We sell and hire out ground-care machines to councils, orchards and road contractors. Their crews still mow steep banks on foot with trimmers, and we want to offer them a remote-controlled tracked slope mower.

1. It cuts at least 450 mm wide. The cutting height can be set from the remote, from 30 to 130 mm.
2. It works on banks of up to 45 degrees in any direction, and stays put when it is parked there.
3. It travels at 3.5 km/h or more.
4. Ready for work, at any cutting height, it measures at most 1,100 mm long, 1,050 mm wide and 600 mm high. It weighs at most 170 kg, so that it fits our hire trailers.
5. It works a full day away from the mains, with short breaks, and lights its own way at dusk.
6. The operator may stand 100 m away. A stop button on the machine and a lost radio signal must each stop both tracks and cutter.
7. It lives outdoors in rain, wet clippings and dust. Hidden kerbs and stones must not wreck the cutting gear or whatever sets its height.
8. Our hire depots do the repairs with hand tools. Wearing parts must be ordinary trade sizes.
9. We expect to take 500 a year, at a works cost of no more than 3,000 euros each.
10. The maker is a sheet-metal and welding firm. There is no money for press tools, and two fitters do the final assembly.

**Design reasoning**

**What a 45 degree bank asks**

I size drives, wheels and frame at the mass limit. 170 kg weighs 1,668 N, and at 45 degrees 1,179 N of that pulls downhill, or 590 N per track. For knocks I put one and a half times the whole weight on a single wheel: 2,500 N. The bank also asks for a low centre of mass, well ahead of the rear wheels.

**Petrol for the blade, electricity for the tracks**

The blade takes about 12 N m at 2,800 rpm, which is 3.5 kW. Three hours on batteries alone would need 10.5 kWh. A pair of 12 V, 24 Ah lead batteries holds 0.58 kWh and weighs 13 kg, so I would need 19 pairs, or nearly 250 kg. A 4.5 kW vertical-shaft petrol engine therefore turns the blade and drives a 28 V, 55 A alternator. One battery pair feeds two track motors and the lift. Sealed lead costs less than lithium, and the mass limit leaves room for it.

The engine could stand in the frame and drive a moving blade spindle by belt, but that belt would have to follow 130 mm of height. I put the engine on the deck, with the blade directly on its crankshaft. The price is a lift that carries about 41 kg.

**Raised sprockets make room for the cut**

A motor with its gearbox reaches 95 mm inward from the side plate. Low down, two of them would leave 412 mm between the plates' 602 mm, too little for the cut. So the sprockets sit at 275 mm and the tracks run in a triangle. The deck, 530 mm wide, passes 5 mm inside each gearbox and under the motors.

**Torque at the sprocket**

Eleven teeth at 60 mm pitch move the track 660 mm per turn, a pitch radius of 105 mm. The climb needs 590 N x 0.105 m = 62 N m per side. A 1.6 N m motor through 45:1 at 88 % gives 63 N m continuously and 102 N m at the driver's 60 A. Rolling drag and turning come out of that reserve, so the motors' heating on long climbs has to be calculated. A 3 N m spring brake holds 3 x 45 = 135 N m.

The sprocket is C45 plate, cut and hardened, on a turned and keyed hub. A self-aligning bearing in the hub's outer end runs on a stub in an arched plate. With both track strands at peak pull, about 2,000 N, the stub takes some 60 %, because the sprocket stands nearer to it than to the gearbox's bearings. Its 12 mm root sees 1,200 N x 13 mm / 170 mm3 = 92 MPa, against a yield of 235; fatigue at its weld remains to be checked. A shim and slots align the arch after welding.

**Wheels and track tension**

Idlers and rollers are cast iron, because they are round, thin-webbed and needed by the thousand, and a pattern is no press tool. Each runs on two sealed 6204 bearings, with 1,250 N apiece in a central knock against a static rating of about 6.5 kN. One M10 bolt clamps each hollow axle's stack between the beam walls. Threaded rods set the idlers along their slots, and slide them in to free the track.

**A frame of folded plate**

Side plates of 3 mm S235 fold over into rails, and the track beams are 4 mm. The knock acts 87 mm outside the side plate: 218 N m. Over its narrowest 554 mm, 3 mm plate alone would reach 218,000 / 831 = 262 MPa, above its yield of 235. Ribs inside and gussets outside must carry that moment; I still owe the stress in the rib nearest the knock. Laser, press brake and welding need no tools of their own, which the cost aim and the maker both demand.

**A deck that gives way**

Four parallel arms of 200 mm carry the deck. Two 1,500 N actuators push levers 62 mm long, and tie rods move the rear arms. In the worst attitude 41 kg gives 402 N x 0.2 m = 80 N m. At the shortest effective lever, 52 mm, that is 1,540 N, shared by two actuators. Their 50 mm stroke moves the cut from 20 to 150 mm.

The deck moves forward as it sinks, and below a cut of about 82 mm its lip leads the bumper. A rigid link would send a kerb's blow into the actuator. Each rod eye therefore has a slot with 28 mm of float, enough for the lip to swing up and back behind the bumper.

**Blade and belt**

Two hardened swing blades fold back from stones. Their tips run on a 499 mm circle at 73 m/s. Each pulls about 2.6 kN, which a spigoted bush takes off the bolt. A cogged belt on pulleys of 118 and 85 mm turns the alternator at 3,890 rpm. At 55 A it gives 1,540 W. With an efficiency of some 70 % that takes 5.4 N m at its shaft, or 7.5 N m at the crankshaft. The engine peaks at 14 N m, so during full charging the blade has about 6.5 N m instead of 12.

**Wiring that fails towards a stop**

The stop button has two contacts. One drops the main contactor. The other drops both drivers' enable inputs, which also feed the brakes, and a relay on the deck whose rest contact earths the magneto. Lost radio opens a relay on the board, in the same line as this second contact. Releasing the deck's relay alone would stop only the cutter; here the enable inputs drop too, and the brakes hold the tracks. Motor, lift and engine leads leave the rear box through keyed, sealed plugs. Lift and lamp looms are clipped along the rails, and those to the deck hang in loops that follow its travel.

**Assembly and service**

The frame is welded with its box, drilled in line for the lift pivots and coated. Wheels and track drives follow. The deck is built aside with engine, belt and cutter, then pinned to the lift. Tracks go on with the idlers slid in, and electrics and covers come last. With the top cover off, the belt is set from above with one spanner, and its guard comes off with the cutter in place. Two knob screws open the box.

**Check against the brief**

- Cutting width: met, 499 mm.
- Cutting height: 20 to 150 mm on the level, but missed on steep climbs. Nose uphill, the deck hangs back into its float. At 45 degrees it won't stay below about 54 mm. A spring in each rod eye must hold it down yet yield to kerbs; the eyes must be lengthened to take it, and its force is to be worked out.
- 45 degree slopes: missed with the deck high. I estimate the centre of mass 249 mm ahead of the rear idlers and 242 mm up. Moving off nose uphill, the mower rears at 45 degrees with a cut of 120 mm and at 44 degrees near the top, so there is no margin. Tail skids must catch it, even in a hard stop; 114 mm of length is left for them, and their height is to be worked out. Whether they drag at the foot of a bank is to be tested. Across the slope it tips only at 57 degrees (391 mm out, 250 mm up). Grip, which needs a friction of 1.0, engine lubrication and a hard stop while backing down are to be tested. Few such engines are allowed 45 degrees: its maker must approve it, or it must change.
- Parking: the brakes hold 135 N m against 62, and grip is to be tested. Parked nose uphill with the deck at its top, the mower would tip back at just under 45 degrees, so until it has skids the deck must be lowered first.
- Speed: met, 100 rpm x 0.66 m = 3.96 km/h, but missed in heavy grass, at 1.98 km/h: during full charging, full speed there needs 12 + 7.5 = 19.5 N m, and the engine peaks at 14. A stronger engine, or the buyer's answer on half speed, is open.
- Size: met, 986 mm long with the deck at its lowest, 944 mm wide over the tensioners, 533 mm high with the deck floated up.
- Mass: not shown. The rating of 140 kg is too low; my sum of the pieces is about 152 kg, and fuel, oil, leads, skids and springs must share the other 18. It must be weighed.
- Full day: missed at full speed in heavy grass, else to be tested. A steady 45 degree climb draws 74 A against 55 A charged, and the batteries cover the rest for less than an hour; but 50 m of bank takes only 45 s and 0.24 Ah; whether they regain it on the way down is to be tested. Full charging leaves too little torque for heavy grass. There a switch on the remote halves the track speed: some 40 A then leaves the blade 8.5 N m for half the grass, but only 6.5 N m while drained batteries take the rest of the 55 A.
- Light at dusk: two 18 W lamps; to be tested.
- 100 m range, stop button and lost radio: to be tested. The radio's relay breaks the line to both enable inputs and to the deck's relay, so the tracks brake as the engine loses its spark; the unbraked cutter's run-down must be timed.
- Weather: to be tested. The box's vents are open, and it relies on floor drains.
- Kerbs and stones: float and swing blades are provided; to be tested. In reverse a kerb drives the lowered deck against the locked actuators; relief that way, or a guard behind it, must be drawn.
- Repairs: missed in part. Bearings, belt and batteries are trade sizes, but the blades, their bushes, the sprockets and the track wheels are made to drawing. The track's trade supply needs confirming. Trade swing blades and bushes must replace ours; will the buyer accept special sprockets and wheels? Most units are bolted or pinned. The wheel bearings are pressed in; changing them with hand tools is to be tested.
- Volume and works cost: not costed; parts and hours must be summed against the 3,000 euros before release. Lead batteries, cut plate and bought drives serve the aim.
- Maker: met on tools. A curled edge on the deck's flaps would need a small tool in the press brake, so they are flat, and each hangs by a welded piece of 14 mm tube. The fitters' hours are not costed, nor is it shown that two can build 500 a year; a timed assembly plan must settle it.

The model below lacks the skids, the springs with their longer eyes, the deck's relief or guard for reversing, and the trade blades; all three steps hold up its release.

1. Size and draw the skids; try them and the radio stop on a bank and at its foot.
2. Size the springs and lengthen their rod eyes; draw the relief or guard for reversing; try half speed in tall grass with drained batteries.
3. Redraw the cutter for trade blades; ask the buyer about half speed, the sprockets and the wheels; sum the works cost.

design.py (build123d, millimetres) builds the pieces and their assembly, and ends with product, the parts list, where each made piece names the folder of its shop programs. Its other words: bodies: what moves as one, the first standing still; joins: how the copies of a body hold; joints: a tree, each at 0 in the pose drawn; loops: pins that close a linkage; couples: gears, screws, belts and cables; rolls: how it runs on the floor; cables: drawn only; order: each copy with the way it comes from, and how far; show: about six seconds of the product at work; along: threaded on before the wire is fixed; slings: cloth or cord fast to two bodies; yearly: how many are made in a year; spec: the ratings, loads, sizes and flows of such a product; drives: what moves each axis; tolerances: datums, sizes and fits that matter, by piece. Part 1 of 4:

FILE: design.py
"""Remote-controlled tracked slope mower. x is forward, y its left, z up; the origin lies on the floor under the middle rollers."""
import functools
import math

from build123d import *

# The hand-held transmitter is a controller in a case of its own, and is left out.

SIDES = (1, -1)  # left, right
THIN, SHEET, PLATE, BAR = 2, 3, 4, 6  # steel thicknesses; each is bent at an inside radius of one thickness
PLAY = 0.6  # side play of welded, powder-coated links
PRESS, SLIP = 0.02, 0.01  # on the diameter: a bearing's turning ring is tight, its standing ring slides on
BORE_OVER = 0.02  # a hub's bore is so much over the standard size of a bought unit's keyed shaft, and is left bare

# Frame
SIDE_Y = 304  # outer face of a side plate
RAIL_Z, RAIL_W, RAIL_DROP = 322, 40, 38
FRONT_X, REAR_X = 412, -346
NOSE_Z = 248  # lower edge of a side plate above the track's front end
MOTOR_BAY = (-256, -128)  # the rail is cut away here
FRONT_MEMBER, FRONT_MEMBER_WALL, FRONT_MEMBER_Z = 50, 4, 294
REAR_MEMBER, REAR_MEMBER_WALL, REAR_MEMBER_X = (40, 30), 3, -330
RIB_X, RIB_FOOT = (172, -100), 14  # under the closed rail; a third rib laps the rear member
DECK_STOP_Y, DECK_STOP_Z = 245, 237  # inner end and underside of that rib's shoulder
DRAIN_HOLE = (45, 163)

# Undercarriage
TRACK_Y, TRACK_W, TRACK_PITCH, TRACK_LINKS = 391, 148, 60, 32
CARCASS, CORD, LUG_H, GUIDE_H = 14, 6, 12, 26  # CORD: pitch line above the running face
LUG_Y, LUG_STAGGER, GUIDE_Y = 42, 16, 24
IDLER_X, IDLER_D, ROLLER_D = 312, 154, 124
IDLER_Z = LUG_H + CARCASS + IDLER_D / 2
ROLLER_Z = LUG_H + CARCASS + ROLLER_D / 2
RIM_W, RIM_T, WEB_T, WHEEL_HUB_D, WHEEL_HUB_W, WHEEL_LAND_D = 28, 8, 8, 62, 48, 41
WHEEL_BEARING = (20, 47, 14, 28.6)  # 6204: bore, outside, width, inner ring
WHEEL_FLOAT = 0.6  # the land between the bearings is so much shorter than their spacer: only one outer ring meets its shoulder
IDLER_RIBS, RIB_T, RIB_DRAFT = 6, 7, 3
SPACER_D, SPACER_BORE, AXLE_BORE = 25, 20.3, 10.5
BEAM_Z, BEAM_GAP, BEAM_END, BEAM_TIP, BEAM_LOW = 147, 68, 310, 351, 64
BEAM_W, STACK_L = BEAM_GAP + 2 * PLATE, BEAM_GAP - PLAY  # a wheel with its spacers slides up between the walls, which its bolt then draws in
AXLE_L, ROLLER_WASHER = STACK_L - 0.4, (30, 2.5)  # the walls clamp spacers and inner rings, not the axle
AXLE_SLOT, WINDOW = (248, 329), (146, 36)
IDLER_NOTCH, GUSSET_X, GUSSET = 188, (172, -296), (66, 52)
TENSION_LUG_X, TENSION_LUG = 206, (41, 30)
TAB_BACK, TAB_REACH, TAB_W = 17, 24, 32  # from the axle to the tab's end and to its bent leg
TENSION_OUT, TENSION_ROD, TENSION_THREAD = 27, 126, 112  # the rod's distance from the wall, its length and its thread
SPROCKET_X, SPROCKET_Z, TEETH, SPROCKET_T = -192, 275, 11, 12
SPROCKET_R, TOOTH_H, SPROCKET_RIM, SPOKES = 99, 10, 16, 4
HUB_FROM, HUB_TO, HUB_NECK_D, HUB_BARREL_D, HUB_FLANGE_D, HUB_FLANGE_T, HUB_PCD = -46, 50, 38, 45, 82, 10, 64  # from the track's middle
HUB_SEAT, HUB_ROOM_D, HUB_WASHER = 4, 30, (23, 4)  # floor and width of the end screw's room
HUB_BEARING = (15, 35, 14, 21)  # 2202, self-aligning
DRIVE_SHAFT_D, DRIVE_KEY = 20, (6, 6, 40)  # key to DIN 6885
ARCH_Y, ARCH_R, ARCH_LEGS, ARCH_OPEN_Z, ARCH_FOOT = 60, 52, (42, 72), 218, (95, 24)  # y from the track's middle
ARCH_BOLT_Y, ARCH_BOLT_STEP, ARCH_BAND = 37, 82, 20
ARCH_SHIM, ARCH_SLOT = 1, 13  # the shim, chosen from 0.5 to 2, sets the stub's height, and the foot's slots its place along the track
SHELF, SHELF_Y, SHELF_NOTCH = (198, 25, 10), 23, (14, 6)  # flat bar, its inner edge, and the room under each bolt
STUB_COLLAR_D, STUB_SPIGOT_D, STUB_FLOAT = 20, 12, 1.5  # the bearing floats on the stub
MOTOR_D, MOTOR_RISE, GEARBOX_T, MOTOR_CAN, MOTOR_CAP, GEARBOX_NOSE_D = 104, 60, 31, 54, 10, 50
GEARBOX_HOLES = [(s * x, z) for s in SIDES for x, z in ((42, 20), (28, -38))]

# Bumper, hood and lamps
BUMPER, BUMPER_WALL, BUMPER_R, BUMPER_Y, BUMPER_TAIL = (15, 40), 2, 72, 455, 20
BUMPER_BOLT_Y = (213, 259)
BOSS_D, BOSS_SPIGOT_D, BOSS_ROOM_D = 18, 14, 24
RIVET_NUT = (11, 14, 19, 8)  # M8: hole, countersunk head, length, thread
HOOD_X, HOOD_Z, HOOD_Y = (356, 414), 398, (116, 165, 286)  # foot, shoulder and end of each lamp's roof
HOOD_BOLT = (386, 98)
GRILLE_Z, GRILLE_STEP, GRILLE_SLOTS, GRILLE_W = 331, 10, 5, 5.5
LAMP_Y, LAMP_Z, LAMP = 212, 359, (32, 94, 36)

# Deck lift
PIVOT_X, PIVOT_Z, CRANK_SPAN, PIVOT_D = 296, 300, 300, 12
LEVER_TILT, LEVER_PIN, LEVER_TOP = 8, 62, 114
ARM, ARM_DROP = 200, 22  # the cranks' arms and their angle below the level
LIFT_RANGE = (-39, 9)  # cutting height 20 to 150
BUSH = (12, 14, 7, 20, 1)  # dry flanged bush: bore, outside, length, flange, wall
PIVOT_SHIM = (18, 1.5)  # at each face of a rail, chosen from 0.5 to 3 to suit the two weldments
CROSS_SHAFT_D, CROSS_SHAFT_WALL, CROSS_SHAFT_L = 21.3, 2.6, 632
PIN_HEAD_D, PIN_HEAD_H, PIN_END, FORK_PIN_END, SPLIT_HOLE = 26, 4, 5.5, 4.5, 3.2
ACTUATOR_X, ACTUATOR_Z = 77, 359
ACTUATOR_EYE_W, ACTUATOR_MOTOR_Z, ACTUATOR_ROD_D, ACTUATOR_STROKE, ACTUATOR_OUT = 14, 41, 18, 50, 41
EYE_D, EYE_REACH, EYE_NOSE, EYE_SLOT_W = 24, 21, 11, 10.4
EYE_FLOAT = 28  # the deck's weight holds the lever's bolt at the rear of a slot so long; an obstacle swings the lowered deck up and back behind the bumper
LEVER_SPACER_D, LEVER_SPACER_L = 16, 7
FORK_W, FORK_SLOT, FORK_DEEP, FORK_L, FORK_THREAD = 20, 10, 40, 60, 16  # DIN 71752 G 10 x 40
TIE_ROD_D, TIE_ROD_THREAD = 10, 32

# Deck and cutter
DECK_Z, DECK_Y, DECK_X, SKIRT_Z, DECK_LIP = 203, 265, (-364, 388), 108, 19
FLAPS, FLAP_W, FLAP_GAP, FLAP_IN, FLAP_Z, FLAP_ROD_D = 7, 74, 5, 18, 185, 10
FLAP_TUBE, FLAP_ROD_THREAD = (10.8, 14), 18  # bore and outside of a tube 14 x 1.6
ENGINE_X, ENGINE_PCD, RISER_D, RISER_BORE, CRANK_HOLE_D = 9, 203, 236, 150, 70  # base of a vertical-shaft engine
CRANK_D, CRANK_KEY, CRANK_THREAD, CRANK_END_Z = 7 / 8 * 25.4, (4.8, 4.8, 48), 9.525, 136  # 7/8 inch shaft, 3/16 inch key, 3/8-24 thread
CRANK_WASHER = (38, 5)
BELT_Z, BELT_SPAN, BELT_ANGLE = 184, 218.4, 164.5  # XPA 757
BELT_W, BELT_H, BELT_OUT, GROOVE_DEEP, GROOVE_ANGLE = 12.7, 10, 2.75, 13.8, 34  # SPA grooves to ISO 4183, for datum diameters up to 118
ENGINE_PULLEY_D, ALTERNATOR_PULLEY_D, PULLEY_W, PULLEY_WASHER = 118, 85, 20, (25, 1.5)  # datum diameters
ALTERNATOR_D, ALTERNATOR_EAR, ALTERNATOR_EAR_T, ALTERNATOR_SHAFT_D, ALTERNATOR_KEY = 122, 84, 14, 17, (5, 5, 14)
ALTERNATOR_SWING = (17, 14)  # degrees: 17 outward to take up the belt, 14 inward to lay it on
GUARD_ENDS, GUARD_Y, GUARD_Z, GUARD_FLANGE, GUARD_GAP = (-68, 296), 67, 162, 29, 1  # along the belt; the two halves part at the crankshaft
GUARD_FLANGE_TO, GUARD_BOLT_X, GUARD_DRAIN_X = (-36, 150), (-20, 110), (120, 276)
CUT_Z, CUT_W = 120, 500
BLADE_PIVOT, BLADE_W, BLADE_EDGE, BLADE_BEVEL, BLADE_LAND = 140, 40, (54, 9), 25, 0.4
BLADE_STEP, BLADE_ROOT, BLADE_CRANK, BLADE_BEND_R = 10, 24, 30, 8  # the blade is cranked, so that all bolt heads run above the cut
BLADE_BUSH_D, BLADE_BUSH_FLANGE, BLADE_SPIGOT_D, BLADE_PLAY = 22, (32, 3), 14, 0.4
BLADE_HUB_D, BLADE_FLANGE_D, BLADE_FLANGE_T, CARRIER_BOLT_X = 44, 80, 10, 30
RELAY_AT, RELAY, RELAY_HOLES = (-95, -170), (30, 30, 34), 50
THROTTLE_AT, THROTTLE_FOOT, THROTTLE_PIVOT, THROTTLE_SWING = (-148, 165), 34, 105, 15

# Electrical box and top cover
BOX_X, BOX_Z, BOX_Y, BOX_LIP = (-477, -313), (278, 465), 300, 30
LID_SLOPE, LID_RIM = (-403, 395), 14  # where the slope leaves the top (x) and meets the rear face (z)
LEDGE, SEAL, SEAL_SQUEEZED = 13, (8, 5), 3.2  # the front wall's top is folded in, and carries a foam strip under the lid
HINGE_X, HINGE_Z, HINGE_Y, HINGE_W, HINGE_T, HINGE_STUD, HINGE_HOLE = -308.5, 469.5, 187, 41, 4, (26, 11), 18
LANYARD_BOX, LANYARD_LID, LANYARD_L, LANYARD_D, STUD_FLANGE = (-392, 442), (12, -262), 200, 2, (6.5, 0.8)  # studs on the right end wall (x, z) and up the lid's slope (from its middle, y)
VENT_X, VENT_Z, VENT_RINGS, VENT_W, FAN, FAN_HOLES = -393, 357, (14, 25, 36), 5, (92, 25), 82.5
BLANK_AT, BLANK_HOLE, BLANK_HEAD = (-344, 431), 13, 16  # a spare hole in the right end wall (x, z), shut by a plug
PANEL_X, ANTENNA_Y, SWITCH_Y, METER_Y, METER = -363, -97, -181, -56, (34, 62)
PANEL_HOLE, ANTENNA_HOLE, SWITCH_DEEP = 22.3, 12.3, 36  # PANEL_HOLE to IEC 60947-5-1
LID_SCREW_Y, LID_SCREW_Z = (0, 153), 294
COVER_X, COVER_Z, COVER_Y, COVER_R, COVER_LIP, COVER_NOTCH = (-303, -105), 458, 299, 50, 18, (-166, 188)
COVER_SCREW_AT = ((-137, 283), (-273, 240))
POST_X, POST_W, POST_BOLT_X = -117, 24, -99
BRACKET_W, COVER_RIB_Y = 40, 215
SOCKET_Y, SOCKET_Z, SOCKET_TAB, SOCKET_D = -222, 404, (58, 27), 24
BATTERY, BATTERY_Y, STRAP_Z, STRAP_W, STRAP_FOOT = (77, 181, 167), 139, 354, 26, 19  # 12 V 24 Ah
PAD, PAD_SQUEEZED = 25, 4.4  # 6 mm foam between strap and battery
DRIVER_AT, DRIVER, DRIVER_HOLES = (-437, 182), (60, 104, 34), 118
BOARD_X, BOARD, BOARD_HOLES, BOARD_RISE = -438, (66, 190, 1.6), (55, 90), 10
BOARD_PLUGS = {"supply": (25, 20), "deck": (25, -24), "stop": (25, -72), "left": (0, 86), "right": (-5, -86), "receiver": (-26, -20), "left driver": (-26, 70), "right driver": (-26, -68)}
CONTACTOR_Z, FUSES_Z, RECEIVER_Z, WALL_HOLES = 312, 381, 443, 68  # on the front wall, between the batteries
BREAKER_AT = (-370, 444)  # on the left end wall (x, z), beside the battery's plus
FLOOR_UNIT_AT, FLOOR_UNIT, FLOOR_UNIT_HOLES = (-389, 252), (26, 42, 26), 56  # engine fuse at the left, negative bus at the right
BOX_DRAIN_X, BOX_DRAIN_Y, DRAIN_D = (-460, -357), 283, 8  # one in each corner
WALL_SOCKETS = {"Motor": (23, [(258, 398), (-258, 398)]), "Engine": (23, [(0, 412)]), "Lift": (12, [(254, 425), (-254, 425)]), "Lamp": (12, [(280, 425)]),
                "Ignition": (12, [(-32, 412)]), "Charger": (12, [(32, 412)]), "Signal": (12, [(280, 374), (-280, 374)])}  # in the box's front wall: coupling thread, places (y, z)
CONNECTOR, SOCKET_TAIL, SOCKET_FLAT = {12: (16, 15, 42, 19), 23: (25, 28, 46, 30)}, 14, 0.8  # M12 and M23: thread in the wall, the plug's diameter and length, the nut's flats
LEAD_D, MAIN_LEAD_D, MOTOR_LEAD_D, LEAD_STEP = 6, 9, 12, 8
LAMP_CLIP_X, LIFT_CLIP_X, MEMBER_CLIP_Y, CLIP_HOLE, CLIP_RISE = (-40, 170, 315), 10, 110, 5, 4.5
WASHER_T = {5: 1, 6: 1.6, 8: 1.6, 10: 2, 12: 2.5}  # ISO 7089

# Worked out from the sizes above
RAIL_IN = SIDE_Y - RAIL_W
INSIDE_Y = SIDE_Y - SHEET
MEMBER_TOP = FRONT_MEMBER_Z + FRONT_MEMBER / 2
CRANK_Y = RAIL_IN - PIVOT_SHIM[1] - PLAY - BUSH[4] - BAR / 2
LEVER_Y = SIDE_Y + PIVOT_SHIM[1] + PLAY + BUSH[4] + BAR / 2
HANGER_Y = CRANK_Y - BAR - BUSH[4] - PLAY
ACTUATOR_Y = (CRANK_Y + FORK_W / 2 + LEVER_Y - BAR / 2) / 2
LIFT_CLIP, LAMP_CLIPS = (LIFT_CLIP_X, ACTUATOR_Y - LEAD_STEP), [(x, ACTUATOR_Y) for x in LAMP_CLIP_X]  # the lamps' loom runs along the left rail
RIB_Z = (BEAM_Z - PLATE, RAIL_Z - RAIL_DROP)
PIVOTS = (PIVOT_X, PIVOT_X - CRANK_SPAN)
PIN_AT = (LEVER_PIN * math.sin(math.radians(LEVER_TILT)), LEVER_PIN * math.cos(math.radians(LEVER_TILT)))
TOP_AT = tuple(v * LEVER_TOP / LEVER_PIN for v in PIN_AT)
ARM_AT = (-ARM * math.cos(math.radians(ARM_DROP)), -ARM * math.sin(math.radians(ARM_DROP)))
PIN_Z, HANGER_Z = PIVOT_Z + PIN_AT[1], PIVOT_Z + ARM_AT[1]
ACTUATOR_WAY = Vector(PIVOT_X + PIN_AT[0] - ACTUATOR_X, 0, PIN_Z - ACTUATOR_Z)
ACTUATOR_L = ACTUATOR_WAY.length - EYE_REACH  # rear pin to the foot of the rod eye, as drawn
PIVOT_PIN_L, CRANK_PIN_L, HANGER_PIN_L, FORK_PIN_L = 69, 59.5, 24, 30
TIE_ROD_L = CRANK_SPAN - 2 * (FORK_L - FORK_THREAD)
FLAP_ROD_L = 2 * (DECK_Y + WASHER_T[10] + 13.5)
FLAP_ROD_X = (DECK_X[1] - FLAP_IN, DECK_X[0] + FLAP_IN)
ENGINE_Z = DECK_Z + BAR
PULLEY_Z = BELT_Z - PULLEY_W / 2
BLADE_ROOT_Z = CUT_Z + BLADE_STEP
CARRIER_Z = BLADE_ROOT_Z + PLATE + BLADE_PLAY
BLADE_HUB_Z = CARRIER_Z + BAR
BOX_IN_Y = BOX_Y - 3 * THIN
BOX_FLOOR, BOX_WALL = BOX_Z[0] + THIN, BOX_X[1] - THIN
LEDGE_Z = BOX_Z[1] - THIN - SEAL_SQUEEZED
BATTERY_X = BOX_WALL - BATTERY[0] / 2
STRAP_HOLE = BATTERY[1] / 2 + PAD_SQUEEZED + THIN + STRAP_FOOT / 2 + 1
CLEAR = {3: 3.4, 5: 5.5, 6: 6.6, 8: 9, 10: 11}  # ISO 273, medium
CLINCH = {5: (6.4, 8.7, 2), 6: (8.7, 11, 4)}  # self-clinching nuts: hole, body, height
PITCH = {3: 0.5, 5: 0.8, 6: 1, 8: 1.25, 10: 1.5}
X, Y, Z = Vector(1, 0, 0), Vector(0, 1, 0), Vector(0, 0, 1)
CUT = Mode.SUBTRACT


# ---------------------------------------------------------------- sketch and feature helpers

def polar(r, degrees):
    return Vector(r * math.cos(math.radians(degrees)), r * math.sin(math.radians(degrees)))


def rounded_wire(corners):
    """A closed wire through corners (u, v), or (u, v, radius) where one is rounded."""
    points, turns = [Vector(c[0], c[1]) for c in corners], []
    for k, (corner, p) in enumerate(zip(corners, points)):
        r = corner[2] if len(corner) > 2 else 0
        back, on = (points[k - 1] - p).normalized(), (points[(k + 1) % len(points)] - p).normalized()
        half = math.radians(back.get_angle(on)) / 2
        turns.append((p + back * (r / math.tan(half)), p + (back + on).normalized() * (r / math.sin(half) - r), p + on * (r / math.tan(half))) if r else (p, p, p))
    return joined(turns)


def wrapped_wire(circles):
    """A taut wire anticlockwise round circles (u, v, radius); a negative radius is a hollow."""
    normals = [math.degrees(math.atan2(b[1] - a[1], b[0] - a[0]) - math.acos((a[2] - b[2]) / math.dist(a[:2], b[:2]))) for a, b in zip(circles, [*circles[1:], circles[0]])]
    turns = []
    for k, (u, v, r) in enumerate(circles):
        sweep_angle = (normals[k] - normals[k - 1]) % (360 if r > 0 else -360)
        turns.append([Vector(u, v) + polar(r, normals[k - 1] + sweep_angle * f) for f in (0, 0.5, 1)])
    return joined(turns)


def joined(turns):
    edges = []
    for (start, middle, end), following in zip(turns, [*turns[1:], turns[0]]):
        if (end - start).length > 1e-6:
            edges.append(Edge.make_three_point_arc(start, middle, end))
        if (following[0] - end).length > 1e-6:
            edges.append(Edge.make_line(end, following[0]))
    return Wire(edges)


class Outline(BaseSketchObject):
    """A polygon whose corners may be rounded."""

    def __init__(self, *corners, mode=Mode.ADD):
        super().__init__(Face(rounded_wire(corners)), mode=mode)


class Wrap(BaseSketchObject):
    """The outline of a lever or link, drawn round its bosses."""

    def __init__(self, *circles, mode=Mode.ADD):
        super().__init__(Face(wrapped_wire(circles)), mode=mode)


class Strip(Outline):
    """The section of bent sheet. line is one of its faces; the metal lies to the left of it."""

    def __init__(self, t, *line, r=None, mode=Mode.ADD):
        points, r = [Vector(p) for p in line], r or t
        ways = [(b - a).normalized() for a, b in zip(points, points[1:])]
        near, far = [], []
        for p, a, b in zip(points, [ways[0], *ways], [*ways, ways[-1]]):
            q, turn = p + Z.cross(a + b) * (t / (1 + a.dot(b))), a.cross(b).Z
            radii = (0, 0) if abs(turn) < 1e-9 else (r + t, r) if turn > 0 else (r, r + t)
            near.append((p.X, p.Y, radii[0]))
            far.append((q.X, q.Y, radii[1]))
        super().__init__(*near, *far[::-1], mode=mode)


class ArcSlot(BaseSketchObject):
    """A round-ended slot along a circle about the origin."""

    def __init__(self, r, start, end, width, mode=Mode.ADD):
        w = width / 2
        super().__init__(Face(Wire([
            Edge.make_three_point_arc(polar(r + w, start), polar(r + w, (start + end) / 2), polar(r + w, end)),
            Edge.make_three_point_arc(polar(r + w, end), polar(r, end) + polar(w, end + 90), polar(r - w, end)),
            Edge.make_three_point_arc(polar(r - w, end), polar(r - w, (start + end) / 2), polar(r - w, start)),
            Edge.make_three_point_arc(polar(r - w, start), polar(r, start) + polar(w, start - 90), polar(r + w, start))])), mode=mode)


class Peg(BasePartObject):
    """A cylinder from point to point."""

    def __init__(self, d, start, end, mode=Mode.ADD):
        way = Vector(end) - Vector(start)
        super().__init__(Solid.make_cylinder(d / 2, way.length, Plane(start, z_dir=way)), mode=mode)


class Block(BasePartObject):
    """A box between two corners, with its edges, or those along one axis, rounded."""

    def __init__(self, low, high, r=0, along=None, mode=Mode.ADD):
        box = Solid.make_box(*(abs(b - a) for a, b in zip(low, high)), Plane(tuple(map(min, low, high))))
        super().__init__(box.fillet(r, box.edges().filter_by(along) if along else box.edges()) if r else box, mode=mode)


def turned(*profile):
    """A piece revolved about z from its profile (r, z)."""
    with BuildPart() as piece:
        with BuildSketch(Plane.XZ):
            Outline(*profile)
        revolve(axis=Axis.Z)
    return piece.part


def ring(bore, outside, low, high):
    return turned((bore / 2, low), (outside / 2, low), (outside / 2, high), (bore / 2, high))


def seat(x, y, z, way=Z, across=None):
    """A place whose z axis points along way."""
    return Plane((x, y, z), x_dir=across or (X if abs(Vector(way).X) < 0.9 else Y), z_dir=way).location


def keyway_reach(shaft_d, key):
    """From the axis to the roof of a hub's keyway."""
    return round(shaft_d / 2 + key[1] * 0.45 + 0.1, 1)


def key_floor(shaft_d, key):
    """From the axis to the floor of a shaft's keyway."""
    return round(shaft_d / 2 - key[1] * 0.58, 1)


# ---------------------------------------------------------------- welded frame

def side_plate(*clips):
    """Side wall, folded over at the top into the rail. Its outer face lies at y = 0."""
    bend_z, low, nose = RAIL_Z - 2 * SHEET, BEAM_Z - PLATE, FRONT_X - FRONT_MEMBER
    with BuildPart() as plate:
        with BuildSketch(Plane.XZ):
            Outline((REAR_X, low, 6), (BEAM_END, low), (BEAM_END, 160, 8), (208, 178, 25), (208, 218, 25), (252, NOSE_Z, 25), (FRONT_X, NOSE_Z, 6), (FRONT_X, bend_z), (REAR_X, bend_z, 15))
        extrude(amount=SHEET)
        with BuildSketch(Plane.YZ.offset(MOTOR_BAY[1])):
            Strip(SHEET, (0, bend_z), (0, RAIL_Z), (-RAIL_W, RAIL_Z), (-RAIL_W, RAIL_Z - RAIL_DROP))
        extrude(amount=nose - MOTOR_BAY[1])
        with BuildSketch(Plane.YZ.offset(MOTOR_BAY[0])):
            Strip(SHEET, (0, bend_z), (0, RAIL_Z), (2 * SHEET - RAIL_W, RAIL_Z))
        extrude(amount=BOX_X[1] + 1 - MOTOR_BAY[0])
        with BuildSketch(Plane.XZ):
            with Locations(*[(x, PIVOT_Z) for x in PIVOTS]):
                Circle((PIVOT_D + 0.2) / 2)
            with Locations(DRAIN_HOLE):
                Circle(4)
            with Locations((SPROCKET_X, SPROCKET_Z)):
                Circle((GEARBOX_NOSE_D + 0.5) / 2)
                with Locations(*GEARBOX_HOLES):
                    Circle(CLEAR[8] / 2)
        extrude(amount=RAIL_W, mode=CUT)
        with Locations((POST_BOLT_X, COVER_SCREW_AT[0][1] - SIDE_Y, RAIL_Z)):
            Hole(CLINCH[6][0] / 2, SHEET)
        with Locations(*[(x, y - SIDE_Y, RAIL_Z) for x, y in clips]):
            Hole(CLIP_HOLE / 2, SHEET)
    return plate.part


def make_side_plate_left():
    return side_plate(LIFT_CLIP, *LAMP_CLIPS)


def make_side_plate_right():
    return mirror(side_plate(LIFT_CLIP), Plane.XZ)


def make_rail_floor():
    """Closes the rail to a box, which carries the track's twist to the front member."""
    half = RAIL_W / 2 - SHEET
    with BuildPart() as floor:
        Block((MOTOR_BAY[1], -half, 0), (FRONT_X - FRONT_MEMBER, half, PLATE))
    return floor.part


def make_side_rib():
    """Stands on the side plate's inner face, along y; x points inward."""
    high, wide = RIB_Z[1] - RIB_Z[0], RAIL_W - 2 * SHEET
    with BuildPart() as rib:
        with BuildSketch():
            Outline((0, 0), (RIB_FOOT, 0, 4), (wide, high), (0, high))
        extrude(amount=PLATE / 2, both=True)
    return rib.part


def make_rear_rib():
    """A side rib with a shoulder, which stops the floating deck at its skirt before the rear crank reaches the track motor."""
    high, shoulder, reach = RIB_Z[1] - RIB_Z[0], DECK_STOP_Z - RIB_Z[0], INSIDE_Y - DECK_STOP_Y
    with BuildPart() as rib:
        add(make_side_rib())
        with BuildSketch():
            Outline((0, shoulder), (reach, shoulder, 2), (reach, high, 4), (0, high))
        extrude(amount=PLATE / 2, both=True)
        fillet(rib.edges().filter_by(Axis.Z).sort_by_distance((reach / 2, shoulder, 0))[0], 2)
    return rib.part


def box_tube(size, wall):
    with BuildSketch(Plane.XZ) as section:
        RectangleRounded(*size, 2 * wall)
        RectangleRounded(size[0] - 2 * wall, size[1] - 2 * wall, wall, mode=CUT)
    return section.sketch


MEMBER_NUTS = [(HOOD_BOLT[0] - FRONT_X + FRONT_MEMBER / 2, s * y) for s in SIDES for y in (HOOD_BOLT[1], LAMP_Y)]


def make_front_member():
    half = FRONT_MEMBER / 2
    with BuildPart() as member:
        extrude(box_tube((FRONT_MEMBER, FRONT_MEMBER), FRONT_MEMBER_WALL), INSIDE_Y, both=True)
        with Locations(*[(x, y, half) for x, y in MEMBER_NUTS]):
            CounterSinkHole(RIVET_NUT[0] / 2, RIVET_NUT[1] / 2, half, 90)
        with Locations(*[(0, s * y, 0) for s in SIDES for y in BUMPER_BOLT_Y]):
            Peg(BOSS_SPIGOT_D, (0, 0, 0), (half, 0, 0), mode=CUT)
        with Locations(*[(0, s * MEMBER_CLIP_Y, 0) for s in SIDES]):
            Peg(CLIP_HOLE, (0, 0, 0), (-half, 0, 0), mode=CUT)
        Peg(6, (0, 0, 0), (0, 0, -half), mode=CUT)  # vent
    return member.part


def make_bumper_boss():
    """Welded to the front member at z = 0; it reaches through the bumper and carries its front wall."""
    spigot, r, high = (BOSS_SPIGOT_D - 0.1) / 2, BOSS_D / 2, BUMPER[0] - BUMPER_WALL
    return turned((5, -FRONT_MEMBER_WALL), (spigot, -FRONT_MEMBER_WALL), (spigot, 0), (r, 0), (r, high), (5, high))  # M10


def make_rear_member():
    with BuildPart() as member:
        extrude(box_tube(REAR_MEMBER, REAR_MEMBER_WALL), INSIDE_Y, both=True)
        Peg(6, (0, 0, 0), (0, 0, -REAR_MEMBER[1]), mode=CUT)  # vent
    return member.part


def beam_wall(top=0):
    """A beam's wall with its round ends, the two tension slots and the roller's hole."""
    high = BEAM_Z - 2 * PLATE - BEAM_LOW
    with BuildSketch(Plane.XZ) as wall:
        with Locations((0, BEAM_LOW + high / 2)):
            SlotOverall(2 * BEAM_TIP, high)
            Rectangle(2 * BEAM_END, high / 2 + top, align=(Align.CENTER, Align.MIN))
        with Locations(*[(s * sum(AXLE_SLOT) / 2, IDLER_Z) for s in SIDES]):
            SlotOverall(AXLE_SLOT[1] - AXLE_SLOT[0], CLEAR[10], mode=CUT)
        with Locations((0, ROLLER_Z)):
            Circle(CLEAR[10] / 2, mode=CUT)
    return wall.sketch


ARCH_BOLT_AT = [(SPROCKET_X + k * ARCH_BOLT_STEP, ARCH_BOLT_Y) for k in (-1, 0, 1)]


@functools.cache
def make_track_beam_left():
    """Top and outer wall in one; y = 0 is the track's middle. The bend is cut away for the shelf of the arched plate."""
    out, shelf, seat_z = BEAM_W / 2, SHELF[0] / 2, BEAM_Z - SHELF[2]
    with BuildPart() as beam:
        with BuildSketch(Plane.YZ):
            Strip(PLATE, (out, BEAM_Z - 2 * PLATE), (out, BEAM_Z), (SIDE_Y - TRACK_Y, BEAM_Z))
        extrude(amount=BEAM_END, both=True)
        extrude(beam_wall().moved(Pos(0, out, 0)), PLATE)
        Block((SPROCKET_X - shelf, SHELF_Y, seat_z), (SPROCKET_X + shelf, out, BEAM_Z), mode=CUT)
        with Locations(*[(x, 0, seat_z) for x, _ in ARCH_BOLT_AT]):
            Block((-SHELF_NOTCH[0] / 2, SHELF_Y, -SHELF_NOTCH[1]), (SHELF_NOTCH[0] / 2, out, 0), mode=CUT)
        with BuildSketch(Plane.XY.offset(BEAM_Z)):
            SlotOverall(*WINDOW)
            with Locations(*[(s * (IDLER_NOTCH + WINDOW[0]), 0) for s in SIDES]):
                SlotOverall(2 * WINDOW[0], WINDOW[1])
        extrude(amount=-PLATE, mode=CUT)
    return beam.part


def make_track_beam_right():
    return mirror(make_track_beam_left(), Plane.XZ)


def make_arch_shelf():
    """Stands on the beam's outer wall and fills the cut in its top; it is welded to the wall, to the top and at both ends. Its bolts lie on the x axis."""
    (long, wide, thick), inner = SHELF, SHELF_Y - ARCH_BOLT_Y
    with BuildPart() as shelf:
        Block((-long / 2, inner, -thick), (long / 2, inner + wide, 0))
        with GridLocations(ARCH_BOLT_STEP, 0, 3, 1):
            Hole(8 / 2, thick)  # M8
    return shelf.part


def make_beam_inner_wall():
    with BuildPart() as wall:
        extrude(beam_wall(top=PLATE), PLATE / 2, both=True)
    return wall.part


def make_beam_gusset():
    with BuildPart() as gusset:
        with BuildSketch():
            Outline((6, 0), (GUSSET[0], 0), (GUSSET[0], 6), (6, GUSSET[1]), (0, GUSSET[1]), (0, 6))
        extrude(amount=PLATE / 2, both=True)
    return gusset.part


def lug(foot, reach, r, hole, t):
    """A welded lug that stands on the x axis, with its eye at y = reach."""
    with BuildPart() as piece:
        with BuildSketch():
            Wrap((foot / 2, 0, 0), (0, reach, r), (-foot / 2, 0, 0))
            with Locations((0, reach)):
                Circle(hole / 2, mode=CUT)
        extrude(amount=t / 2, both=True)
    return piece.part


def make_tension_lug():
    return lug(TENSION_LUG[1], TENSION_OUT, TENSION_LUG[0] - TENSION_OUT, CLEAR[10], BAR)


def make_actuator_lug():
    return lug(26, ACTUATOR_Z - RAIL_Z, 11, 8.3, PLATE)


def make_bumper():
    """Box tube with both ends swept back; the rear face of its middle lies at x = 0."""
    x = BUMPER[0] / 2
    with BuildPart() as bumper:
        with BuildLine() as path:
            FilletPolyline((x - BUMPER_R - BUMPER_TAIL, -BUMPER_Y), (x, -BUMPER_Y), (x, BUMPER_Y), (x - BUMPER_R - BUMPER_TAIL, BUMPER_Y), radius=BUMPER_R)
        with BuildSketch(Plane.YZ.offset(x - BUMPER_R - BUMPER_TAIL)):
            with Locations((-BUMPER_Y, 0)):
                RectangleRounded(*BUMPER, 1.5 * BUMPER_WALL)
                RectangleRounded(BUMPER[0] - 2 * BUMPER_WALL, BUMPER[1] - 2 * BUMPER_WALL, 0.5 * BUMPER_WALL, mode=CUT)
        sweep(path=path.wire())
        with Locations(*[(0, s * y, 0) for s in SIDES for y in BUMPER_BOLT_Y]):
            Peg(CLEAR[10], (0, 0, 0), (BUMPER[0], 0, 0), mode=CUT)
            Peg(BOSS_ROOM_D, (0, 0, 0), (BUMPER_WALL, 0, 0), mode=CUT)  # clears the boss and its seam
    return bumper.part


def make_lamp_hood():
    """One strip over both lamps, with a slotted face folded down before each, which comes to rest on the bumper under a hand. Its foot lies on z = 0."""
    foot, shoulder, end = HOOD_Y
    top, bend_x = HOOD_Z - MEMBER_TOP, HOOD_X[1] - 2 * THIN
    low = FRONT_MEMBER_Z + BUMPER[1] / 2 + 1 - MEMBER_TOP
    slant = lambda z: foot + (shoulder - foot) * (z - THIN) / (top - THIN) + 3
    with BuildPart() as hood:
        with BuildSketch(Plane.YZ.offset(HOOD_X[0])):
            Strip(THIN, (end, top), (shoulder, top), (foot, THIN), (0, THIN))
        extrude(amount=bend_x - HOOD_X[0])
        with BuildSketch(Plane.XZ.offset(-end)):
            Strip(THIN, (HOOD_X[1], top - 2 * THIN), (HOOD_X[1], top), (bend_x, top))
        extrude(amount=end - slant(top))
        with BuildSketch(Plane.YZ.offset(HOOD_X[1])):
            Outline((end, top - 2 * THIN), (slant(top), top - 2 * THIN), (slant(low) + 2, low, 2), (end - 26, low, 3), (end, top - 26, 3))
            for k in range(GRILLE_SLOTS):
                z = GRILLE_Z - MEMBER_TOP + k * GRILLE_STEP
                inner, outer = slant(z) + 14, end - 36 + k * 4.5
                with Locations(((inner + outer) / 2, z)):
                    SlotOverall(outer - inner, GRILLE_W, mode=CUT)
        extrude(amount=-THIN)
        with Locations((*HOOD_BOLT, THIN)):
            Hole(CLEAR[8] / 2, THIN)
        mirror(about=Plane.XZ)
    return hood.part


# ---------------------------------------------------------------- undercarriage

def wheel_half(d):
    """Half of a wheel's section from the bore round to the tread: hub, web and rim, with the casting's draft."""
    r, bore, hub, face = d / 2, (WHEEL_BEARING[1] - PRESS) / 2, WHEEL_HUB_D / 2, WHEEL_HUB_W / 2
    land = face - WHEEL_BEARING[2] - WHEEL_FLOAT / 2
    return [(WHEEL_LAND_D / 2, land), (bore, land), (bore, face - 0.5), (bore + 0.5, face), (hub, face),
            (hub + 1, WEB_T / 2, 4), (r - RIM_T - 0.5, WEB_T / 2, 4), (r - RIM_T, RIM_W / 2), (r - 1.5, RIM_W / 2), (r, RIM_W / 2 - 1.5)]


def both_halves(half):
    return [*half, *[(c[0], -c[1], *c[2:]) for c in half[::-1]]]


def idler_ribs():
    """Radial ribs on both sides of the web, from hub to rim, rounded at root and crest."""
    inner, outer, root, crest = WHEEL_HUB_D / 2 - 3, IDLER_D / 2 - RIM_T + 3, WEB_T / 2, RIM_W / 2 - 3
    foot, top = RIB_T / 2, RIB_T / 2 - (crest - root) * math.tan(math.radians(RIB_DRAFT))
    with BuildPart() as ribs:
        with BuildSketch(*[Plane(Rot(0, 0, (k + 0.5) * 360 / IDLER_RIBS) * Plane.YZ.offset(inner).location) for k in range(IDLER_RIBS)]):
            Outline(*both_halves([(foot + 3, root), (foot, root, 2), (top, crest, 1.5), (-top, crest, 1.5), (-foot, root, 2), (-foot - 3, root)]))
        extrude(amount=outer - inner)
    return ribs.part


def make_idler():
    with BuildPart() as idler:
        add([turned(*both_halves(wheel_half(IDLER_D))), idler_ribs()])
    return idler.part


def make_roller():
    return turned(*both_halves(wheel_half(ROLLER_D)))


def make_axle():
    """A sleeve round the through bolt."""
    r, end = (WHEEL_BEARING[0] - SLIP) / 2, AXLE_L / 2
    return turned(*both_halves([(AXLE_BORE / 2, end), (r - 0.5, end), (r, end - 0.5)]))


BEARING_SPACER_L, AXLE_SPACER_L = WHEEL_HUB_W - 2 * WHEEL_BEARING[2], (STACK_L - WHEEL_HUB_W) / 2


def make_bearing_spacer():
    return ring(SPACER_BORE, SPACER_D, 0, BEARING_SPACER_L)


def make_axle_spacer():
    """Its chamfer leads it in between the beam's walls."""
    bore, r = SPACER_BORE / 2, SPACER_D / 2
    return turned((bore, 0), (r, 0), (r, AXLE_SPACER_L - 0.8), (r - 0.8, AXLE_SPACER_L), (bore, AXLE_SPACER_L))


def make_tension_tab():
    """An angle under the axle bolt, which stands at the origin; its leg, toward +x, takes the rod."""
    with BuildPart() as tab:
        with BuildSketch(Plane.XZ):
            Strip(PLATE, (-TAB_BACK, 0), (TAB_REACH, 0), (TAB_REACH, TENSION_OUT))
        extrude(amount=TAB_W / 2, both=True)
        Peg(TAB_W, (TAB_REACH - PLATE, 0, TENSION_OUT), (TAB_REACH, 0, TENSION_OUT))
        Peg(CLEAR[10], (0, 0, 0), (0, 0, PLATE), mode=CUT)
    return tab.part


def make_tension_rod():
    return turned((0, 0), (4, 0), (5, 1), (5, TENSION_ROD - 1), (4, TENSION_ROD), (0, TENSION_ROD))  # M10


def make_sprocket():
    tip, inside = SPROCKET_R + TOOTH_H, SPROCKET_R - SPROCKET_RIM
    with BuildPart() as sprocket:
        with BuildSketch():
            Circle(SPROCKET_R)
            with PolarLocations(0, TEETH):
                Outline((SPROCKET_R - 3, -13), (tip, -6, 4), (tip, 6, 4), (SPROCKET_R - 3, 13))
            with BuildSketch(mode=CUT) as windows:
                Circle(inside)
                Circle(HUB_FLANGE_D / 2 + 4, mode=CUT)
                with PolarLocations(0, SPOKES):
                    Rectangle(inside, 18, align=(Align.MIN, Align.CENTER), mode=CUT)
                fillet(windows.vertices(), 8)
            Circle((HUB_BARREL_D + 0.3) / 2, mode=CUT)
            with PolarLocations(HUB_PCD / 2, SPOKES):
                Circle(CLEAR[8] / 2, mode=CUT)
        extrude(amount=SPROCKET_T / 2, both=True)
    return sprocket.part


def make_sprocket_hub():
    """Keyed to the gearbox's shaft, with the outer bearing in its far end; z = 0 is the track's middle."""
    face, floor = -SPROCKET_T / 2, HUB_TO - HUB_BEARING[2]
    bore, room, bearing, neck, barrel, flange = (d / 2 for d in (DRIVE_SHAFT_D + BORE_OVER, HUB_ROOM_D, HUB_BEARING[1] - PRESS, HUB_NECK_D, HUB_BARREL_D, HUB_FLANGE_D))
    with BuildPart() as hub:
        with BuildSketch(Plane.XZ):
            Outline((bore, HUB_FROM + 0.5), (bore + 0.5, HUB_FROM), (neck - 1, HUB_FROM), (neck, HUB_FROM + 1), (neck, face - HUB_FLANGE_T), (flange, face - HUB_FLANGE_T), (flange, face),
                    (barrel, face), (barrel, HUB_TO - 1), (barrel - 1, HUB_TO), (bearing + 0.5, HUB_TO), (bearing, HUB_TO - 0.5), (bearing, floor), (room, floor), (room, HUB_SEAT), (bore, HUB_SEAT))
        revolve(axis=Axis.Z)
        Block((0, -DRIVE_KEY[0] / 2, HUB_FROM), (keyway_reach(DRIVE_SHAFT_D, DRIVE_KEY), DRIVE_KEY[0] / 2, HUB_SEAT), mode=CUT)
        with Locations((0, 0, face)), PolarLocations(HUB_PCD / 2, SPOKES):
            Hole(8 / 2, HUB_FLANGE_T)  # M8
    return hub.part


ARCH_Z = BEAM_Z + ARCH_SHIM
ARCH_CENTRE = SPROCKET_Z - ARCH_Z


def make_arch_plate():
    """Guards the sprocket and carries its outer stub. Its foot lies on z = 0, its outer face at y = 0."""
    centre, (inner, outer), bend = ARCH_CENTRE, ARCH_LEGS, 2 * PLATE
    with BuildPart() as arch:
        with BuildSketch(Plane.XZ):
            Wrap((outer, bend, 0), (0, centre, ARCH_R), (-outer, bend, 0))
            Wrap((inner, bend, 0), (0, ARCH_OPEN_Z - ARCH_Z - 34, 34), (-inner, bend, 0), mode=CUT)
            with Locations((0, centre)):
                Circle((STUB_SPIGOT_D + 0.2) / 2, mode=CUT)
        extrude(amount=PLATE)
        with BuildSketch(*[Plane.YZ.offset(s * (inner + outer) / 2) for s in SIDES]):
            Strip(PLATE, (-bend - PLATE, 0), (0, 0), (0, bend))
        extrude(amount=(outer - inner) / 2, both=True)
        Block((-ARCH_FOOT[0], -bend - PLATE, 0), (ARCH_FOOT[0], -bend - PLATE - ARCH_FOOT[1], PLATE), 4, Axis.Z)
        with BuildSketch():
            with Locations(*[(x - SPROCKET_X, y - ARCH_Y) for x, y in ARCH_BOLT_AT]):
                SlotOverall(ARCH_SLOT, CLEAR[8])
        extrude(amount=PLATE, mode=CUT)
    return arch.part


ARCH_FLANK = Vector(ARCH_LEGS[1], 2 * PLATE - ARCH_CENTRE)  # from the arch's centre to the foot of its flank
BAND_START = math.degrees(math.atan2(ARCH_FLANK.Y, ARCH_FLANK.X) + math.acos(ARCH_R / ARCH_FLANK.length))  # where the flank leaves the round
BAND_LEG = math.floor(math.sqrt(ARCH_FLANK.length ** 2 - ARCH_R ** 2)) - 1


def make_arch_band():
    """Flat bar bent round the arch's outline and welded to its inner face; the origin is the arch's centre, in the middle of the bar's width."""
    r = ARCH_R - SHEET / 2
    knee = polar(r, BAND_START)
    foot = knee + polar(BAND_LEG, BAND_START - 90)
    with BuildPart() as band:
        with BuildLine() as path:
            Line(foot, knee)
            ThreePointArc(knee, (0, r), (-knee.X, knee.Y))
            Line((-knee.X, knee.Y), (-foot.X, foot.Y))
        with BuildSketch(Plane(foot, x_dir=knee, z_dir=knee - foot)):
            Rectangle(SHEET, ARCH_BAND)
        sweep(path=path.wire())
    return band.part


def make_arch_shim():
    """Slid in from outside under the arch's foot, round the bolts, which lie on the x axis."""
    outer = ARCH_Y - 3 * PLATE - ARCH_BOLT_Y
    with BuildPart() as shim:
        with BuildSketch():
            with Locations((0, outer - ARCH_FOOT[1] / 2)):
                RectangleRounded(2 * ARCH_FOOT[0], ARCH_FOOT[1], 4)
            with Locations((0, -ARCH_FOOT[1] / 2)), GridLocations(ARCH_BOLT_STEP, 0, 3, 1):
                SlotCenterToCenter(ARCH_FOOT[1], CLEAR[10], rotation=90, mode=CUT)
        extrude(amount=ARCH_SHIM)
    return shim.part


STUB_COLLAR_L = ARCH_Y - PLATE - HUB_TO - STUB_FLOAT


def make_arch_stub():
    """Plug-welded into the arched plate, whose inner face lies at z = 0."""
    spigot, collar, journal, end = STUB_SPIGOT_D / 2, STUB_COLLAR_D / 2, (HUB_BEARING[0] - SLIP) / 2, STUB_COLLAR_L + HUB_BEARING[2] + 2 * STUB_FLOAT
    return turned((0, -PLATE), (spigot, -PLATE), (spigot, 0), (collar, 0), (collar, STUB_COLLAR_L), (journal, STUB_COLLAR_L), (journal, end - 0.5), (journal - 0.5, end), (0, end))


def track_line(out):
    """The track's loop in the side view, so far outside its running face."""
    return wrapped_wire([(IDLER_X, IDLER_Z, IDLER_D / 2 + out), (SPROCKET_X, SPROCKET_Z, SPROCKET_R + out), (-IDLER_X, IDLER_Z, IDLER_D / 2 + out)]).moved(Rot(90, 0, 0))


def frustum(low, high):
    """A ruled solid between two polygons (z, corners)."""
    return Solid.make_loft([Wire.make_polygon([(u, v, z) for u, v in corners]) for z, corners in (low, high)], ruled=True)


def make_track():
    """Moulded rubber track: two rows of three-armed tread lugs outside, two rows of guides and the tooth pockets between the steel cores inside."""
    pitch_line, edge, top = track_line(CORD), TRACK_W / 2, CARCASS - CORD
    start = pitch_line.param_at_point((SPROCKET_X, 0, SPROCKET_Z + SPROCKET_R + CORD))

    def stations(shift):
        for k in range(TRACK_LINKS):
            u = (start + (k + shift / TRACK_PITCH) / TRACK_LINKS) % 1
            way = pitch_line.tangent_at(u)
            yield Plane(pitch_line.position_at(u), x_dir=way, z_dir=Y.cross(way)).location

    star = [(-7, -19), (-2, -22), (4, -19), (5, -10), (15, -6), (15, 5), (5, 9), (4, 19), (-2, 22), (-7, 19), (-4, 0)]
    tread = frustum((top - 4, [(1.45 * u, 1.4 * v) for u, v in star]), (top + LUG_H, star))
    guide = frustum((1 - CORD, [(-19, -10), (19, -10), (19, 10), (-19, 10)]), (-CORD - GUIDE_H, [(-9, -6), (9, -6), (9, 7), (-9, 7)]))
    pocket = frustum((-CORD - 3, [(-18, -8), (18, -8), (18, 8), (-18, 8)]), (top - 2.5, [(-10, -8), (10, -8), (10, 8), (-10, 8)]))
    with BuildPart() as track:
        with BuildSketch(Plane((0, 0, LUG_H + top), x_dir=Y, z_dir=-X)):
            Outline((-edge, top), (-edge, -1), (-36, -CORD), (36, -CORD), (edge, -1), (edge, top), (13, top), (11, top + 2), (-11, top + 2), (-13, top))
        sweep(path=pitch_line)
        treads = [tread.moved(at * Pos(0, s * LUG_Y, 0) * Rot(0, 0, 90 + 90 * s)) for s in SIDES for at in stations(TRACK_PITCH / 2 + s * LUG_STAGGER / 2)]
        guides = [guide.moved(at * Pos(0, s * GUIDE_Y, 0) * Rot(0, 0, 90 - 90 * s)) for s in SIDES for at in stations(TRACK_PITCH / 2)]
        add(treads + guides)
        add([pocket.moved(at) for at in stations(0)], mode=CUT)
    return track.part


# Offset gearmotor, 24 V 750 W. The output axis is z, the mounting face z = 0, and the motor lies toward +x.
GEARBOX_SHOULDER = TRACK_Y + HUB_FROM - INSIDE_Y
DRIVE_SHAFT_END = TRACK_Y + HUB_SEAT - 1 - INSIDE_Y
DRIVE_KEY_Z = (GEARBOX_SHOULDER + DRIVE_SHAFT_END) / 2
GEARBOX_TAPS = [(z, x) for x, z in GEARBOX_HOLES]


def make_gearbox():
    with BuildPart() as case:
        with BuildSketch():
            Wrap((0, 0, 58), (MOTOR_RISE, 0, MOTOR_D / 2 + 3))
        extrude(amount=-GEARBOX_T)
        fillet(case.edges().filter_by(Plane.XY), 3)
        Peg(GEARBOX_NOSE_D, (0, 0, 0), (0, 0, GEARBOX_SHOULDER - 6))
        chamfer(case.edges().group_by(Axis.Z)[-1], 4)
        Peg(25.2, (0, 0, -20), (0, 0, GEARBOX_SHOULDER), mode=CUT)
        with Locations(*GEARBOX_TAPS):
            Hole(8 / 2, 18)  # M8
    return case.part


def make_track_motor():
    with BuildPart() as can:
        Peg(MOTOR_D, (MOTOR_RISE, 0, -GEARBOX_T), (MOTOR_RISE, 0, -GEARBOX_T - MOTOR_CAN))
    return can.part


def make_motor_end_cap():
    r, z = MOTOR_D / 2 + 1, -GEARBOX_T - MOTOR_CAN
    return turned((0, z), (r, z), (r, z - MOTOR_CAP + 2, 2), (r - 6, z - MOTOR_CAP + 2), (r - 8, z - MOTOR_CAP + 5), (20, z - MOTOR_CAP + 5), (17, z - MOTOR_CAP, 2), (0, z - MOTOR_CAP))

def keyed_shaft(d, collar_d, collar_from, shoulder, end, key, key_z, thread, deep):
    """A bought unit's output shaft along z, with a keyway toward +x and a tapped end."""
    with BuildPart() as shaft:
        Peg(collar_d, (0, 0, collar_from), (0, 0, shoulder))
        Peg(d, (0, 0, shoulder), (0, 0, end))
        chamfer(shaft.faces().sort_by_distance((0, 0, end))[0].edges(), 0.8)
        with BuildSketch(Plane.YZ.offset(key_floor(d, key))):
            with Locations((0, key_z)):
                SlotOverall(key[2], key[0], rotation=90)
        extrude(amount=d, mode=CUT)
        Peg(thread, (0, 0, end), (0, 0, end + math.copysign(deep, shoulder - end)), mode=CUT)
    return shaft.part


def make_drive_shaft():
    return keyed_shaft(DRIVE_SHAFT_D, 25, -19.9, GEARBOX_SHOULDER, DRIVE_SHAFT_END, DRIVE_KEY, DRIVE_KEY_Z, 8, 22)


# ---------------------------------------------------------------- deck lift

def crank(tip):
    """A bell crank about its pivot: tip is the boss at the top of its upright, the arm points to the rear."""
    with BuildPart() as piece:
        with BuildSketch(Plane.XZ):
            Wrap((0, 0, 22), tip, (-32, 32, -20), (*ARM_AT, 15))
            with Locations((0, 0), ARM_AT):
                Circle(BUSH[1] / 2, mode=CUT)
            with Locations(PIN_AT):
                Circle(10.3 / 2, mode=CUT)
        extrude(amount=BAR / 2, both=True)
    return piece.part


def make_front_crank():
    with BuildPart() as piece:
        add(crank((*TOP_AT, 16)))
        Peg(CROSS_SHAFT_D + 0.3, (TOP_AT[0], -BAR, TOP_AT[1]), (TOP_AT[0], BAR, TOP_AT[1]), mode=CUT)
    return piece.part


def make_rear_crank():
    return crank((*PIN_AT, 14))


def make_lift_lever():
    with BuildPart() as lever:
        with BuildSketch(Plane.XZ):
            Wrap((17, -11, 5), (32, 76, -20), (0, LEVER_TOP, 16), (-32, 76, -20), (-17, -11, 5))
            for d, z in ((BUSH[1], 0), (10.3, LEVER_PIN), (CROSS_SHAFT_D + 0.3, LEVER_TOP)):
                with Locations((0, z)):
                    Circle(d / 2, mode=CUT)
        extrude(amount=BAR / 2, both=True)
    return lever.part


def make_cross_shaft():
    return ring(CROSS_SHAFT_D - 2 * CROSS_SHAFT_WALL, CROSS_SHAFT_D, -CROSS_SHAFT_L / 2, CROSS_SHAFT_L / 2)


def headed_pin(d, length, head_d, end=PIN_END):
    """The head seats on z = 0; the split pin's hole runs along x."""
    r = d / 2 - 0.025
    with BuildPart() as pin:
        with BuildSketch(Plane.XZ):
            Outline((0, -length), (r - 1, -length), (r, 1 - length), (r, 0), (head_d / 2, 0), (head_d / 2, PIN_HEAD_H - 1), (head_d / 2 - 1, PIN_HEAD_H), (0, PIN_HEAD_H))
        revolve(axis=Axis.Z)
        Peg(SPLIT_HOLE, (-d, 0, end - length), (d, 0, end - length), mode=CUT)
    return pin.part


def make_pivot_pin():
    return headed_pin(PIVOT_D, PIVOT_PIN_L, PIN_HEAD_D)


def make_crank_pin():
    return headed_pin(PIVOT_D, CRANK_PIN_L, PIN_HEAD_D)


def make_lever_spacer():
    return ring(10.3, LEVER_SPACER_D, 0, LEVER_SPACER_L)


def make_tie_rod():
    r, end = TIE_ROD_D / 2, TIE_ROD_L / 2
    return turned(*both_halves([(0, end), (r - 1, end), (r, end - 1)]))  # M10 at both ends


def make_fork():
    """Fork end, DIN 71752. The pin lies along z at the origin, the rod toward +x."""
    with BuildPart() as fork:
        Block((-12, -FORK_W / 2, -FORK_W / 2), (FORK_L - 15, FORK_W / 2, FORK_W / 2), 4, Axis.Z)
        Peg(FORK_W - 2, (FORK_DEEP, 0, 0), (FORK_L, 0, 0))
        Block((-12, -FORK_W, -FORK_SLOT / 2), (FORK_DEEP, FORK_W, FORK_SLOT / 2), mode=CUT)
        Peg(10.1, (0, 0, -FORK_W), (0, 0, FORK_W), mode=CUT)
        Peg(TIE_ROD_D, (FORK_DEEP, 0, 0), (FORK_L, 0, 0), mode=CUT)
    return fork.part


EYE_FROM = -EYE_REACH - 9


def make_rod_eye():
    """A sleeve that is bolted on the actuator's rod, along z; the lever's bolt crosses it at the origin, in the rear end of its slot."""
    with BuildPart() as eye:
        add(ring(ACTUATOR_ROD_D + 0.1, EYE_D, EYE_FROM, EYE_FLOAT + EYE_NOSE))
        with BuildSketch(Plane.XZ):
            with Locations((0, (EYE_FLOAT + EYE_SLOT_W - 10) / 2)):
                SlotCenterToCenter(EYE_FLOAT, EYE_SLOT_W, rotation=90)
            with Locations((0, -EYE_REACH)):
                Circle(6.2 / 2)
        extrude(amount=EYE_D, both=True, mode=CUT)
    return eye.part


# Linear actuator. Its rear pin lies along y at the origin and its rod points along +x.
ACTUATOR_GEAR_X, ACTUATOR_TUBE_END, ACTUATOR_MOTOR_END = (15, 41), 150, 140


def make_actuator_housing():
    back, front = ACTUATOR_GEAR_X
    with BuildPart() as case:
        with BuildSketch(Plane.YZ.offset(back)):
            Wrap((0, ACTUATOR_MOTOR_Z, 21), (-13, -15, 7), (13, -15, 7))
        extrude(amount=front - back)
        fillet(case.edges().group_by(Axis.X)[0], 3)
        with BuildSketch(Plane.YZ.offset(back + 9)):  # seam of the gear cover
            Wrap((0, ACTUATOR_MOTOR_Z, 22), (-13, -15, 8), (13, -15, 8))
            Wrap((0, ACTUATOR_MOTOR_Z, 20.4), (-13, -15, 6.4), (13, -15, 6.4), mode=CUT)
        extrude(amount=0.8, mode=CUT)
        Block((front, -16.5, -18), (front + 16, 16.5, 18), 5, Axis.X)
        with Locations(*[(0, s * 13, z) for s in SIDES for z in (-14, 14)]):
            Peg(9, (front, 0, 0), (front + 15, 0, 0))  # bosses of the barrel's screws
        with Locations(*[(back, s * 12, z) for s in SIDES for z in (-14, 24)]):
            Peg(5.5, (0, 0, 0), (-1.8, 0, 0))  # the cover's screws
        Block((-9, -ACTUATOR_EYE_W / 2, -9), (back + 9, ACTUATOR_EYE_W / 2, 9), 8.9, Axis.Y)
        Peg(11, (back, 0, ACTUATOR_MOTOR_Z + 3), (back - 8, 0, ACTUATOR_MOTOR_Z + 3))  # cable gland
        Peg(8.2, (0, -ACTUATOR_EYE_W, 0), (0, ACTUATOR_EYE_W, 0), mode=CUT)
    return case.part


def make_actuator_barrel():
    start = ACTUATOR_GEAR_X[1] + 16
    with BuildPart() as barrel:
        with BuildSketch(Plane.YZ.offset(start)):
            Circle(14.5)
            with GridLocations(21, 21, 2, 2):
                Circle(4.5)
        extrude(amount=ACTUATOR_TUBE_END - 8 - start)
        Block((ACTUATOR_TUBE_END - 8, -15.5, -15.5), (ACTUATOR_TUBE_END, 15.5, 15.5), 6, Axis.X)  # cap with the wiper
        Peg(ACTUATOR_ROD_D + 0.2, (start + 2, 0, 0), (ACTUATOR_TUBE_END, 0, 0), mode=CUT)
    return barrel.part


def make_actuator_motor():
    with BuildPart() as motor:
        with Locations((0, 0, ACTUATOR_MOTOR_Z)):
            Peg(40, (ACTUATOR_GEAR_X[1], 0, 0), (ACTUATOR_MOTOR_END, 0, 0))
            fillet(motor.edges().group_by(Axis.X)[-1], 4)
            Peg(15, (ACTUATOR_MOTOR_END, 0, 0), (ACTUATOR_MOTOR_END + 3, 0, 0))
            with Locations((0, 0, 12), (0, 0, -12)):
                Peg(5, (ACTUATOR_MOTOR_END, 0, 0), (ACTUATOR_MOTOR_END + 1.5, 0, 0))  # tie screws
    return motor.part


def make_actuator_rod():
    with BuildPart() as rod:
        Peg(ACTUATOR_ROD_D, (ACTUATOR_L - 104, 0, 0), (ACTUATOR_L + 7.5, 0, 0))
        chamfer(rod.edges().group_by(Axis.X)[-1], 1)
        Peg(6.2, (ACTUATOR_L, -ACTUATOR_ROD_D, 0), (ACTUATOR_L, ACTUATOR_ROD_D, 0), mode=CUT)
    return rod.part


# ---------------------------------------------------------------- deck and cutter

BELT_LINE = Pos(ENGINE_X, 0, 0) * Rot(0, 0, BELT_ANGLE)  # x runs from the crankshaft to the alternator
ENGINE_BOLT_AT = [polar(ENGINE_PCD / 2, a) for a in (45, 165, 285)]
GUARD_BOLT_OUT = GUARD_FLANGE - 10
GUARD_BOLT_AT = [*[(x, s * (GUARD_Y + GUARD_BOLT_OUT)) for x in GUARD_BOLT_X for s in SIDES], (GUARD_ENDS[1] + GUARD_BOLT_OUT, 0)]
GUARD_NUTS = [tuple((BELT_LINE * Pos(*at)).position)[:2] for at in GUARD_BOLT_AT]
THROTTLE_BOLT_AT = [(THROTTLE_AT[0], THROTTLE_AT[1] + s * THROTTLE_FOOT) for s in SIDES]
RELAY_BOLT_AT = [(RELAY_AT[0], RELAY_AT[1] + s * RELAY_HOLES / 2) for s in SIDES]
DECK_NUTS = GUARD_NUTS + THROTTLE_BOLT_AT + RELAY_BOLT_AT
